Subject: Reel for 44 mm carrier tape

Hello,

We pack surface-mount connectors in 44 mm embossed carrier tape and need our own carrier tape reel, 500,000 a year. We aim to pay no more than 1.60 euros each.

It must fit existing winders, feeders and boxes, so these EIA-481 sizes are fixed:
- flanges 330 ±1 mm and drum 100 ±1 mm in diameter
- space for the tape 44.4 to 46.4 mm at the drum and 43.9 to 47.4 mm at the rim; overall width at most 50.4 mm
- on both sides and in line, an arbor hole of 12.8 to 13.5 mm with three equally spaced keyways, at least 1.5 mm wide and reaching a circle of at least 20.2 mm

Operators push the reel onto the spindle one-handed, from either side, and cannot see the far hole. A key drives it. Some winders also clamp its centre between 25 mm collars with up to 100 N.

The tape's pockets are up to 35 mm wide, and a layer is about 1.2 mm thick. The operator must be able to start the tape by hand without adhesive, and the tail must come free by itself when the reel runs empty. Tape tension is up to 4 N. A full winding weighs up to 2.5 kg, and full reels are often laid flat on one side. Nothing may catch the tape's edges.

Operators must be able to see how much tape is left as the reel runs down. Each side needs a smooth, flat place for our 65 x 55 mm label.

Empty, the reel should weigh no more than 350 g, because we pay for its freight both ways. It is used indoors at 20 to 45 °C next to static-sensitive parts, so its surface resistivity must stay below 10^12 ohms a square.

Please send us a proposal.

Regards,
Purchasing, component packing

# The design

**What the widths and loads leave me**

The standard allows 50.4 mm overall and needs 44.4 mm inside, so two flanges share 6.0 mm before any tolerance. I size for 5 N of tape tension and a 30 N winding, a little above the brief. At the rim, 5 N x 0.165 m = 0.83 Nm, which a single keyway may have to take.

**Decisions**

1. **Two equal halves, split at mid-width.** Each half is a flange with half the drum.
   - A one-piece moulding would need slides to clear the tape space, with at least 165 - 50 = 115 mm of radial travel.
   - Two flanges on a separate drum mean 1.5 million pieces a year and two joints. Equal halves mean one million pieces and one joint.
   - The half mates with a copy of itself turned over about the line through the tape slot. Any mould can therefore make complete reels, which serves the price.

2. **High-impact polystyrene with an antistatic additive.** It is cheap, stiff and amorphous, with about 0.5% shrinkage. Polypropylene shrinks about three times as much, which makes a flat 330 mm disc harder to hold. It also damps ultrasonic vibration, which matters in decision 4.

3. **Flanges 2.6 mm thick, and a 44.7 mm gap.** The overall width is 44.7 + 2 x 2.6 = 49.9 mm. I allow ±0.1 mm on each drum height, ±0.2 mm on each half's full height and ±0.05 mm on the joint. At the hub, the gap outside the drum's blend is then at least 44.45 mm and the width at most 50.35 mm. Flanges of 3.0 mm would use up the whole 6.0 mm and leave nothing for tolerance.

4. **An ultrasonic weld with a tongue and groove.** Screws add parts and labour, and snap hooks need play just where the width has none to spare.
   - On one side of the tape slot the drum's end carries a tongue over 169 degrees; on the other side it has the groove for its mate.
   - Play at the tongue's root is 0.06 mm a side, which centres the halves. The tongue's ends stop them turning, with 0.2 degrees of play.
   - A 0.4 mm ridge on the tongue melts completely. Its section is 0.09 mm², and the room beside the tongue is about 0.17 mm², so the melt stays inside.
   - The seam is 288 mm long and 0.8 mm wide, or 230 mm². Torque puts 0.83 Nm / 0.0488 m = 17 N on it, under 0.1 MPa.
   - After welding, the drum lips stay 0.2 mm apart, the sleeves 0.5 mm and the slot cheeks 1 mm. Only the ridges bear under the horn.

5. **Three windows and sunk panels.** Each flange has three windows, from the drum out to radius 134.5 mm. They show the tape left once the winding is inside that radius, with eight ticks on the band beside one of them, and they let a finger reach the drum.
   - The windows alone would hide about the first third of a full winding. A sight slot, 16 x 6 mm, pierces the sunk panel outside one window of each flange and shows the winding from radius 157 down to 142 mm.
   - Where the slot cuts the rim, 15.7 of 26.6 mm⁴ remain against bending, with the lead-in and the rounds taken off. That is over 6 mm of a 150 mm span, so the span gets about 3% softer.
   - With the reel flat, about 2.4 N of the winding rests on that span. 2.4 N x 150 mm / 8 = 45 Nmm makes 3.8 MPa in the cut section, or about 11 MPa at the slot's ends with a notch factor of 3.
   - Six windows of about 7,700 mm² save roughly 90 g against closed panels.
   - The remaining fields are sunk up to 0.8 mm between raised bands, which saves about 65 g more. Without either saving the reel misses 350 g.
   - The large panels thicken from 1.8 mm near the rim to 2.2 mm near the drum, where bending is greatest.

6. **A tape slot with a throat.** The slot lies in the middle of a window and is 9.5 mm wide at the flange, opening to 10.3 mm at the seam. Two cheeks line it.
   - From 18 mm deep, two jaws 4.5 mm high leave 2.6 mm beside each cheek for the tape's flat margin. This keeps the tail from swinging out before the first turns grip it.
   - The jaws of the two halves stand 44.7 - 9 = 35.7 mm apart, so 35 mm pockets pass between them.
   - Nothing latches, so the tail can slide out at the end.

7. **A hub that finds the spindle and takes the clamp.** The arbor plate is 2.5 mm thick, too short to hold a spindle straight. Three guides between the keyways taper from radius 6.95 mm at the seam to 6.6 mm at the plate and lead the tip to the far hole.
   - A sleeve stands just outside the keyways. Under a firm clamp the two sleeves meet, and any further load passes from face to face. At their tips it is at most 100 N / 75 mm² = 1.3 MPa.
   - Six ribs, 1.2 mm thick and 6 mm high, join sleeve to drum and stiffen the hub face.
   - On a keyway flank, 0.83 Nm / 8.25 mm = 100 N. Over 8.7 mm² that is 11.5 MPa, against a yield of about 25 MPa.

8. **A tape side with nothing to catch on.** The flange's inner face is flat outside the R0.8 blend at the drum's foot. The rim and the edges of windows and sight slot are rounded at R1.2 on this side, and the last 5.5 mm fall away at 8 degrees to lead the tape in.

**Moulding a million halves**

- Injection moulding forms the windows, slot, hole and marks in one shot with a straight pull. At an estimated 27 s a shot, a million halves take 7,500 hours, so I plan two single-cavity moulds.
- The projected area is about 62,000 mm². At 40 MPa in the cavity that needs about 250 tonnes of clamp.
- Faces that shrink onto the core have 1 degree of draft. The drum's outside has only 0.5 degrees, so its diameter runs from 100.0 mm at the flange to 99.6 mm at the seam.
- Ribs are 0.57 of the 2.1 mm hub face behind them, to limit sink marks.
- Three valve gates sit on the radial bands at radius 84.5 mm. A single gate there would have 250 mm to fill to the far rim. The gates end 0.5 mm under the face, so their marks add no width.
- Ejector pins push inside the drum and on the slot's floor, clear of the wound tape.
- Each half has a polished 76 x 64 mm label field and two date wheels.

Nothing is bought in except resin, colour and antistatic additive.

**Joining two halves**

1. Let the halves cool flat, and pair halves from the same mould.
2. Lay one half over a mandrel in the welder's nest, drum up.
3. Turn the second over, line up the tape slots and push it on along the axis.
4. Press a ring horn on the band over the drum wall. The seam is 25 mm away, which makes this a far-field weld. Polystyrene carries the vibration well, but the rubber in this grade damps some of it, so prove the weld by trial. Stop after 0.4 mm of collapse and hold while the melt sets.
5. Gauge the gap, and check run-out on an arbor.
6. Blow off with ionised air and bag. Do not wash: solvents craze the resin and washing strips the antistatic additive.

**Check against the brief**

| Target | Verdict |
|---|---|
| Flange 330 ±1 mm | Met: 329.9 mm |
| Drum 100 ±1 mm | Met: 99.6 to 100.0 mm, beside the R0.8 blend at each flange |
| Gap at drum 44.4 to 46.4 mm | Missed at the drum itself: 44.7 - 2 x 0.8 = 43.1 mm between the R0.8 blends, so the edges of the first turn ride about 0.1 mm up on them; to be tested. Outside the blends it is 44.7 mm, at least 44.45 mm. Before release the blend must be sunk into the flange, unless the buyer lets the gap be measured outside it |
| Gap at rim 43.9 to 47.4 mm | 46 mm as drawn, where the R1.2 round begins; flange warp to be tested |
| Width at most 50.4 mm | 49.9 mm at the hub, at most 50.35 mm if the halves keep the tolerances in decision 3, which trial mouldings must prove; flange warp at the rim to be tested |
| Arbor holes and keyways | Met: holes 13.1 to 13.2 mm; keyways at least 2.1 mm wide, to a 20.9 mm circle |
| One-handed loading | Guides provided; to be tested |
| 100 N clamp | Sleeve stress 1.3 MPa; the force that closes the sleeve gap, estimated at 50 N, to be tested |
| Start without adhesive, free tail | To be tested with loaded tape |
| 4 N tension | Keyway and weld met at 5 N; grip of the first turn to be tested |
| 2.5 kg winding, reel flat | Estimated 13 MPa at the flange's worst notch with 30 N; to be tested |
| Nothing catches the tape | Rounded edges and lead-in provided; to be tested |
| Tape left visible | Met: seen from radius 157 mm down to the drum, through sight slot and windows. Of a winding out to radius 160 mm, the flange hides about the first 4%, and another 9% behind the 7 mm between slot and window; an empty slot above a full window marks that stretch |
| Label 65 x 55 mm | Met: 76 x 64 mm field on each side |
| Mass at most 350 g | Met: 315 g |
| 20 to 45 °C | Designed for 18 to 50 °C; to be tested under load |
| Below 10^12 ohms a square | Blend aimed at 10^9 to 10^12; to be tested |
| 500,000 a year | Two moulds planned; cycle time to be tested |
| 1.60 euros | Not costed; served by one half design, polystyrene and a weld without added parts. Resin, machine time, welding and the moulds' share have to be priced before release |

**Weak spots**

- A sideways pull of 10 N at the rim bends a flange by an estimated 25 mm and reaches yield in its fillets, and at the sight slot's ends if it acts beside the slot. The standard widths leave no room for a thicker flange. Yet tilting a full reel up from the table by one flange takes about 28 N / 2 = 14 N. The flange must get stiffer, with shallower panels or wider bands from the 35 g to spare; how far that helps has to be calculated. I also need to ask the buyer how full reels are lifted.
- The width has only 0.05 mm to spare at worst. A gate stub left standing above the face would use that up, so the valve pins must shut cleanly.
- The reel cannot be baked with the tape on it.

design.py (build123d, millimetres) builds the pieces and their assembly, and ends with product, the parts list, where each made piece names the folder of its shop programs. Its other words: bodies: what moves as one, the first standing still; joins: how the copies of a body hold; order: each copy with the way it comes from, and how far; show: about six seconds of the product at work; spins: how it spins; carries: the load of its use; yearly: how many are made in a year; spec: the ratings, loads, sizes and flows of such a product.

FILE: design.py
from math import radians, tan

from build123d import *


# Standard faces, for 44 mm carrier tape
FLANGE_R = 165  # EIA-481 A: 330
DRUM_R = 50
GAP = 44.7  # EIA-481 W1: 44.4 +2/-0, with 0.3 for moulding and weld
ARBOR_D = 13.2  # EIA-481 C: 13 +0.5/-0.2
KEYWAY_W = 2.2  # EIA-481 B: 1.5 at least
KEYWAY_R = 10.5  # EIA-481 D: 20.2 at least

# Flange: z = 0 is its outer face, +x points through the tape slot
FLANGE_T = 2.6  # EIA-481 W2: 50.4 overall at most, with 0.5 for moulding and weld
SECTORS, SECTOR_ANGLE = 3, 60
BAND_W = 5.5
WINDOW_R, WINDOW_CORNER = 134.5, 5
SIGHT_AT, SIGHT_ANGLE, SIGHT_SIZE = 149.5, 120, (16, 6)  # outside the window beside the scale
PANEL_DEPTH, PANEL_CORNER = 0.8, 3
PANEL_SLOPE = 0.2  # degrees by which the large panels thicken toward the hub
HUB_PANEL_R, HUB_PANEL_DEPTH = 43.5, 0.5
RECESS_R, RECESS_DEPTH = 15.5, 2
ARBOR_PLATE_T = 2.5
EDGE_ROUND = 0.5
TAPE_ROUND, LEAD_IN_ANGLE = 1.2, 8  # on the tape's side; EIA-481 W3: 43.9 to 47.4 at the rim
DRUM_ROUND, STEP_ROUND = 0.8, 0.5  # where the flange bends most
DRAFT, DRUM_DRAFT, EDGE_DRAFT, STEP_DRAFT = 1, 0.5, 3, 40

# Marks
LABEL_AT, LABEL_SIZE = 113.5, (76, 64)
LABEL_DEPTH = 0.15
MARK_DEPTH = 0.3
DATE_AT, DATE_ANGLE, DATE_D = 150, 5.8, 12
ARROW_L, ARROW_W, ARROW_HEAD_R, ARROW_ANGLE = 4.5, 0.6, 1.1, -50
SCALE_ANGLE, SCALE_FROM, TICK_PITCH, TICKS, TICK_SIZE = 150, 49.5, 9.5, 8, (0.5, 3.6)
GATE_AT, GATE_ANGLE, GATE_D, GATE_RING_D = 84.5, 90, 1.6, 3
GATE_SINK = 0.5  # under the band's face
EJECTOR_AT, EJECTOR_D, EJECTOR_H = 44.5, 4.5, 0.1
BAY_EJECTOR_D, DRUM_EJECTOR_AT, SLEEVE_EJECTOR_AT = 6, 43, 22.5

# Hub
SLOT_W = 9.5
CHEEK_T, CHEEK_TOP, CHEEK_FOOT = 1.6, 11, 27  # thickness, and depth at the seam and at the flange
THROAT_W, THROAT_AT = 2.6, 32
JAW_H = 4.5  # clears the pockets of 44 mm tape, EIA-481 B1: 35 at most
DRUM_WALL = 2.1  # at the seam
SLEEVE_BORE_R, SLEEVE_WALL, SHOULDER_R = 11.2, 1.7, 18.5
GUIDE_R, GUIDE_T = ARBOR_D / 2, 1.5
RIBS, RIB_T, RIB_H = 6, 1.2, 6
ROOT_ROUND, RIB_ROUND = 0.5, 0.3

# Tongue and groove for the ultrasonic weld
WELD_AT = 1.3  # from the seam to the tongue's tip and the groove's floor
TONGUE_W, TONGUE_TIP, GROOVE_W = 1, 0.8, 1.1  # the root centres, the room beside the tip traps the melt
TONGUE_FROM, TONGUE_ARC, PLAY_ANGLE = 9, 169, 0.2  # degrees, from the tape slot
RIDGE_H, RIDGE_ANGLE = 0.4, 60  # energy director, drawn as moulded; all of it melts
SEAM_GAP = 0.2  # between the drum's lips
SLEEVE_GAP, CHEEK_GAP = 0.5, 1  # so that only the ridges bear under the horn

SURFACE_OHMS = [1e9, 1e12]  # a square, from and to: antistatic
POSE = 125

SEAM_Z = FLANGE_T + GAP / 2
ARBOR_PLATE_Z = RECESS_DEPTH + ARBOR_PLATE_T
LIP_Z, SLEEVE_Z, CHEEK_Z = (SEAM_Z - gap / 2 for gap in (SEAM_GAP, SLEEVE_GAP, CHEEK_GAP))
SLEEVE_R = SLEEVE_BORE_R + SLEEVE_WALL


def lean(height, angle):
    return height * tan(radians(angle))


SEAM_R = DRUM_R - lean(GAP / 2, DRUM_DRAFT)
BORE_R = SEAM_R - DRUM_WALL
RIM_T = FLANGE_T - lean(BAND_W, LEAD_IN_ANGLE)


def sector(inner, outer, corner):
    """The field between two radial bands, about +x."""
    with BuildSketch() as field:
        spread = lean(FLANGE_R, SECTOR_ANGLE / 2)
        Polygon((0, 0), (FLANGE_R, -spread), (FLANGE_R, spread), align=None)
        offset(amount=-BAND_W / 2)
        Circle(outer, mode=Mode.INTERSECT)
        Circle(inner, mode=Mode.SUBTRACT)
        fillet([v for v in field.vertices() if abs(v.Y) > corner], corner)
    return field.sketch


def date_wheel():
    """The face of a date insert, round its arrow."""
    with BuildSketch() as wheel:
        Circle(DATE_D / 2)
        Rectangle(ARROW_L, ARROW_W, mode=Mode.SUBTRACT)
        with Locations((ARROW_L / 2, 0)):
            RegularPolygon(ARROW_HEAD_R, 3, mode=Mode.SUBTRACT)
    return wheel.sketch


def rib(thickness, *outline):
    """A drafted wall along x, from its outline (x, z). It has that thickness at the first point."""
    with BuildPart() as wall:
        with BuildSketch(Plane.XZ):
            Polygon(*outline, align=None)
        extrude(amount=thickness / 2, both=True)
        draft(wall.faces().filter_by(Plane.XZ), Plane.XY.offset(outline[0][1]), DRAFT)
    return wall.part


def make_reel_half():
    """Flange and half the drum. Turned over about x, it mates with a copy of itself."""
    window = sector(DRUM_R, WINDOW_R, WINDOW_CORNER)
    narrow_panel = sector(WINDOW_R + BAND_W, FLANGE_R - BAND_W, PANEL_CORNER)
    large_panel = sector(DRUM_R + BAND_W, FLANGE_R - BAND_W, PANEL_CORNER)
    wheel = date_wheel()
    inner_face = Plane.XY.offset(FLANGE_T)
    slope = Location((0, 0, -lean(FLANGE_R - BAND_W, PANEL_SLOPE)), (0, -PANEL_SLOPE, 0))
    panel_planes = [Plane(place * slope) for place in PolarLocations(0, SECTORS, -SECTOR_ANGLE)]
    mid_sleeve, mid_drum = SLEEVE_R - SLEEVE_WALL / 2, BORE_R + DRUM_WALL / 2
    sleeve_lean = lean(SLEEVE_Z - ARBOR_PLATE_Z, DRAFT)
    cheeks = rib(SLOT_W + 2 * CHEEK_T, (DRUM_R - CHEEK_FOOT, FLANGE_T), (mid_drum, FLANGE_T),
                 (mid_drum, CHEEK_Z), (DRUM_R - CHEEK_TOP, CHEEK_Z))
    guide = rib(GUIDE_T, (GUIDE_R, ARBOR_PLATE_Z), (mid_sleeve, ARBOR_PLATE_Z),
                (mid_sleeve, SLEEVE_Z), (GUIDE_R + sleeve_lean, SLEEVE_Z))

    with BuildPart() as half:
        # Flange with the hub panel, the centre recess and the tape's lead-in at the rim
        with BuildSketch(Plane.XZ):
            Polygon((0, RECESS_DEPTH),
                    (RECESS_R - lean(RECESS_DEPTH - HUB_PANEL_DEPTH, EDGE_DRAFT), RECESS_DEPTH),
                    (RECESS_R, HUB_PANEL_DEPTH),
                    (HUB_PANEL_R - lean(HUB_PANEL_DEPTH, STEP_DRAFT), HUB_PANEL_DEPTH),
                    (HUB_PANEL_R, 0), (FLANGE_R - lean(RIM_T, EDGE_DRAFT), 0),
                    (FLANGE_R, RIM_T), (FLANGE_R - BAND_W, FLANGE_T), (0, FLANGE_T), align=None)
        revolve(axis=Axis.Z)
        fillet(half.edges().filter_by(GeomType.CIRCLE).sort_by(SortBy.RADIUS)[:2], EDGE_ROUND)

        # Windows, and a sight slot outside one; their edges and the rim's are rounded where the tape passes
        with BuildSketch():
            with PolarLocations(0, SECTORS):
                add(window)
            with PolarLocations(SIGHT_AT, 1, SIGHT_ANGLE):
                SlotOverall(*SIGHT_SIZE)
        extrude(amount=FLANGE_T, taper=EDGE_DRAFT, mode=Mode.SUBTRACT)
        fillet(half.faces().sort_by(Axis.Z)[-1].inner_wires().edges(), TAPE_ROUND)
        fillet(half.edges().sort_by(SortBy.LENGTH)[-1], TAPE_ROUND)

        # Sunk panels between round-edged bands; their matt texture is left off
        with BuildSketch():
            with PolarLocations(0, SECTORS):
                add(narrow_panel)
        extrude(amount=PANEL_DEPTH, taper=STEP_DRAFT, mode=Mode.SUBTRACT)
        with BuildSketch(*panel_planes):
            add(large_panel)
        extrude(amount=PANEL_DEPTH, taper=STEP_DRAFT, mode=Mode.SUBTRACT)
        fillet([half.faces().filter_by(plane).edges() for plane in panel_planes], STEP_ROUND)
        fillet(half.faces().filter_by(Plane.XY).sort_by(Axis.Z)[0].edges(), EDGE_ROUND)

        # Drum, blended into the flange
        with BuildSketch(Plane.XZ):
            Polygon((BORE_R - lean(LIP_Z - PANEL_DEPTH, DRAFT), PANEL_DEPTH),
                    (SEAM_R + lean(LIP_Z - PANEL_DEPTH, DRUM_DRAFT), PANEL_DEPTH),
                    (SEAM_R, LIP_Z), (BORE_R, LIP_Z), align=None)
        revolve(axis=Axis.Z)
        fillet(half.edges(Select.NEW), DRUM_ROUND)

        # Arbor plate and sleeve; under the spindle's clamp the sleeves of both halves meet
        with BuildSketch(Plane.XZ) as boss:
            Polygon((0, FLANGE_T), (SHOULDER_R, FLANGE_T), (RECESS_R, ARBOR_PLATE_Z), (SLEEVE_R, ARBOR_PLATE_Z),
                    (SLEEVE_R - sleeve_lean, SLEEVE_Z), (SLEEVE_BORE_R + sleeve_lean, SLEEVE_Z),
                    (SLEEVE_BORE_R, ARBOR_PLATE_Z), (0, ARBOR_PLATE_Z), align=None)
            fillet(boss.vertices().group_by(Axis.Y)[1].sort_by(Axis.X)[1:], ROOT_ROUND)
        revolve(axis=Axis.Z)

        # Guides between the keyways lead the spindle to the far hole
        with PolarLocations(0, SECTORS):
            add(guide)
        fillet(half.edges(Select.NEW), RIB_ROUND)

        # Low ribs from sleeve to drum, in line with the radial bands
        with BuildSketch(inner_face):
            with PolarLocations((mid_sleeve + mid_drum) / 2, RIBS, SECTOR_ANGLE / 2):
                Rectangle(mid_drum - mid_sleeve, RIB_T)
        extrude(amount=RIB_H, taper=DRAFT)
        fillet(half.edges(Select.NEW), RIB_ROUND)

        # Tape slot between two cheeks; its corners stay square
        add(cheeks)
        fillet(half.edges(Select.NEW), RIB_ROUND)
        with BuildSketch(Plane.YZ.offset(DRUM_R)):
            with Locations((0, FLANGE_T + GAP / 4)):
                Trapezoid(SLOT_W + 2 * lean(GAP / 2, DRAFT), GAP / 2, 90 - DRAFT, rotation=180)
        extrude(amount=CHEEK_FOOT + CHEEK_T, both=True, mode=Mode.SUBTRACT)

        # Its throat: two low jaws hold the tape's flat margin close to either cheek
        with BuildSketch(inner_face):
            with Locations(((mid_sleeve + THROAT_AT) / 2, 0)), GridLocations(0, SLOT_W - 2 * THROAT_W - RIB_T, 1, 2):
                SlotOverall(THROAT_AT - mid_sleeve, RIB_T)
        extrude(amount=JAW_H, taper=DRAFT)
        fillet(half.edges(Select.NEW), RIB_ROUND)

        # A ridged tongue round one side of the drum's end, and round the other the groove for its mate
        with BuildSketch(Plane.XZ.rotated((0, 0, TONGUE_FROM))):
            with Locations((mid_drum, SEAM_Z)):
                foot = lean(RIDGE_H, RIDGE_ANGLE / 2)
                Polygon((TONGUE_W / 2, -SEAM_GAP / 2), (TONGUE_TIP / 2, WELD_AT), (foot, WELD_AT), (0, WELD_AT + RIDGE_H),
                        (-foot, WELD_AT), (-TONGUE_TIP / 2, WELD_AT), (-TONGUE_W / 2, -SEAM_GAP / 2), align=None)
        revolve(axis=Axis.Z, revolution_arc=TONGUE_ARC)
        with BuildSketch(Plane.XZ.rotated((0, 0, -TONGUE_FROM - TONGUE_ARC - PLAY_ANGLE))):
            with Locations((mid_drum, SEAM_Z - WELD_AT / 2)):
                Trapezoid(GROOVE_W, WELD_AT, 90 - EDGE_DRAFT, rotation=180)
        revolve(axis=Axis.Z, revolution_arc=TONGUE_ARC + 2 * PLAY_ANGLE, mode=Mode.SUBTRACT)

        # Arbor hole with three keyways, EIA-481
        with BuildSketch(Plane.XY.offset(RECESS_DEPTH)):
            Circle(ARBOR_D / 2)
        extrude(amount=ARBOR_PLATE_T + RIB_ROUND, taper=DRAFT, mode=Mode.SUBTRACT)
        with BuildSketch(Plane.XY.offset(RECESS_DEPTH)):
            with PolarLocations(KEYWAY_R, SECTORS, SECTOR_ANGLE):
                RectangleRounded(KEYWAY_R / 2, KEYWAY_W, EDGE_ROUND, align=(Align.MAX, Align.CENTER))
        extrude(amount=ARBOR_PLATE_T, taper=DRAFT, mode=Mode.SUBTRACT)

        # Label field, and two date wheels without their numbers
        with BuildSketch(panel_planes[0].offset(PANEL_DEPTH)):
            with Locations((LABEL_AT, 0)):
                Rectangle(*LABEL_SIZE)
        extrude(amount=LABEL_DEPTH, mode=Mode.SUBTRACT)
        with BuildSketch(Plane.XY.offset(PANEL_DEPTH)):
            with PolarLocations(DATE_AT, 2, -DATE_ANGLE, 2 * DATE_ANGLE, rotate=False, endpoint=True):
                add(wheel, rotation=ARROW_ANGLE)
        extrude(amount=MARK_DEPTH, mode=Mode.SUBTRACT)

        # Scale for the tape that is left
        with BuildSketch():
            for tick in range(TICKS):
                with PolarLocations(SCALE_FROM + tick * TICK_PITCH, 1, SCALE_ANGLE):
                    Rectangle(*TICK_SIZE)
        extrude(amount=MARK_DEPTH, mode=Mode.SUBTRACT)

        # Three gates, each sunk in a dimple inside the ring that its nozzle leaves
        with BuildSketch():
            with PolarLocations(GATE_AT, SECTORS, GATE_ANGLE):
                Circle(GATE_RING_D / 2)
        extrude(amount=GATE_SINK + MARK_DEPTH, taper=EDGE_DRAFT, mode=Mode.SUBTRACT)
        with BuildSketch(Plane.XY.offset(GATE_SINK)):
            with PolarLocations(GATE_AT, SECTORS, GATE_ANGLE):
                Circle(GATE_D / 2)
        extrude(amount=MARK_DEPTH)

        # An ejector mark in the tape slot; more lie along the drum and round the sleeve
        with BuildSketch(inner_face):
            with Locations((EJECTOR_AT, 0)):
                Circle(EJECTOR_D / 2)
            with PolarLocations(DRUM_EJECTOR_AT, 2 * RIBS, SECTOR_ANGLE / 4):
                Circle(BAY_EJECTOR_D / 2)
            with PolarLocations(SLEEVE_EJECTOR_AT, RIBS - 1, SECTOR_ANGLE, 360 - SECTOR_ANGLE):
                Circle(BAY_EJECTOR_D / 2)
        extrude(amount=EJECTOR_H)
    return half.part


if __name__ == "__main__":
    reel_half = make_reel_half()
    seam = Location((0, 0, FLANGE_R), (90, 0, POSE))
    assembly = Compound(children=[
        seam * Location((0, 0, SEAM_Z), (180, 0, 0)) * reel_half,  # Reel half-1
        seam * Location((0, 0, -SEAM_Z)) * reel_half,  # Reel half-2
    ])

product = {
    "name": "Carrier tape reel, 330 mm, for 44 mm tape",
    "yearly": 500000,
    # The resin is HIPS with an antistatic additive
    "pieces": {"Reel half": {"folder": "reel_half", "material": "HIPS", "finish": "#41629f plastic"}},
    "bodies": {"reel": ["Reel half-1", "Reel half-2"]},
    # Far-field ultrasonic weld, on a mandrel through both arbor holes. A ring horn bears on the band
    # over the drum wall, and stops after a collapse of RIDGE_H +/-0.05
    "joins": [["Reel half-1", "Reel half-2", "weld"]],
    "order": [{"put": ["Reel half-2"]}, {"put": ["Reel half-1"], "from": [0, -1, 0], "travel": GAP}],
    "spins": {"axis": [0, 1, 0], "at": [0, 0, FLANGE_R]},
    "show": [{"move": {"spin": 720}, "seconds": 6, "steady": True}],
    # A full winding of loaded tape; it hangs on the drum and the arbor bears it
    "carries": [{"on": ["Reel half-1", "Reel half-2"], "newtons": 30}],
    "spec": {
        "size": [2 * FLANGE_R, 2 * SEAM_Z, 2 * FLANGE_R], "grams": 315, "rpm": 150, "range_c": [18, 50],
        "surface_ohms": SURFACE_OHMS,
        # Each arbor hole opens in the floor of its centre recess
        "mates": [["Reel half-1", "reel 330", [0, RECESS_DEPTH - SEAM_Z, FLANGE_R], [0, -1, 0]],
                  ["Reel half-2", "reel 330", [0, SEAM_Z - RECESS_DEPTH, FLANGE_R], [0, 1, 0]]],
        # Tape tension at the first turn; on a full reel it makes 0.8 Nm, which the keyways take
        "loads": [{"on": "Reel half-1", "newtons": 5, "way": [1, 0, 0], "at": [0, -GAP / 4, FLANGE_R + DRUM_R]}],
    },
}
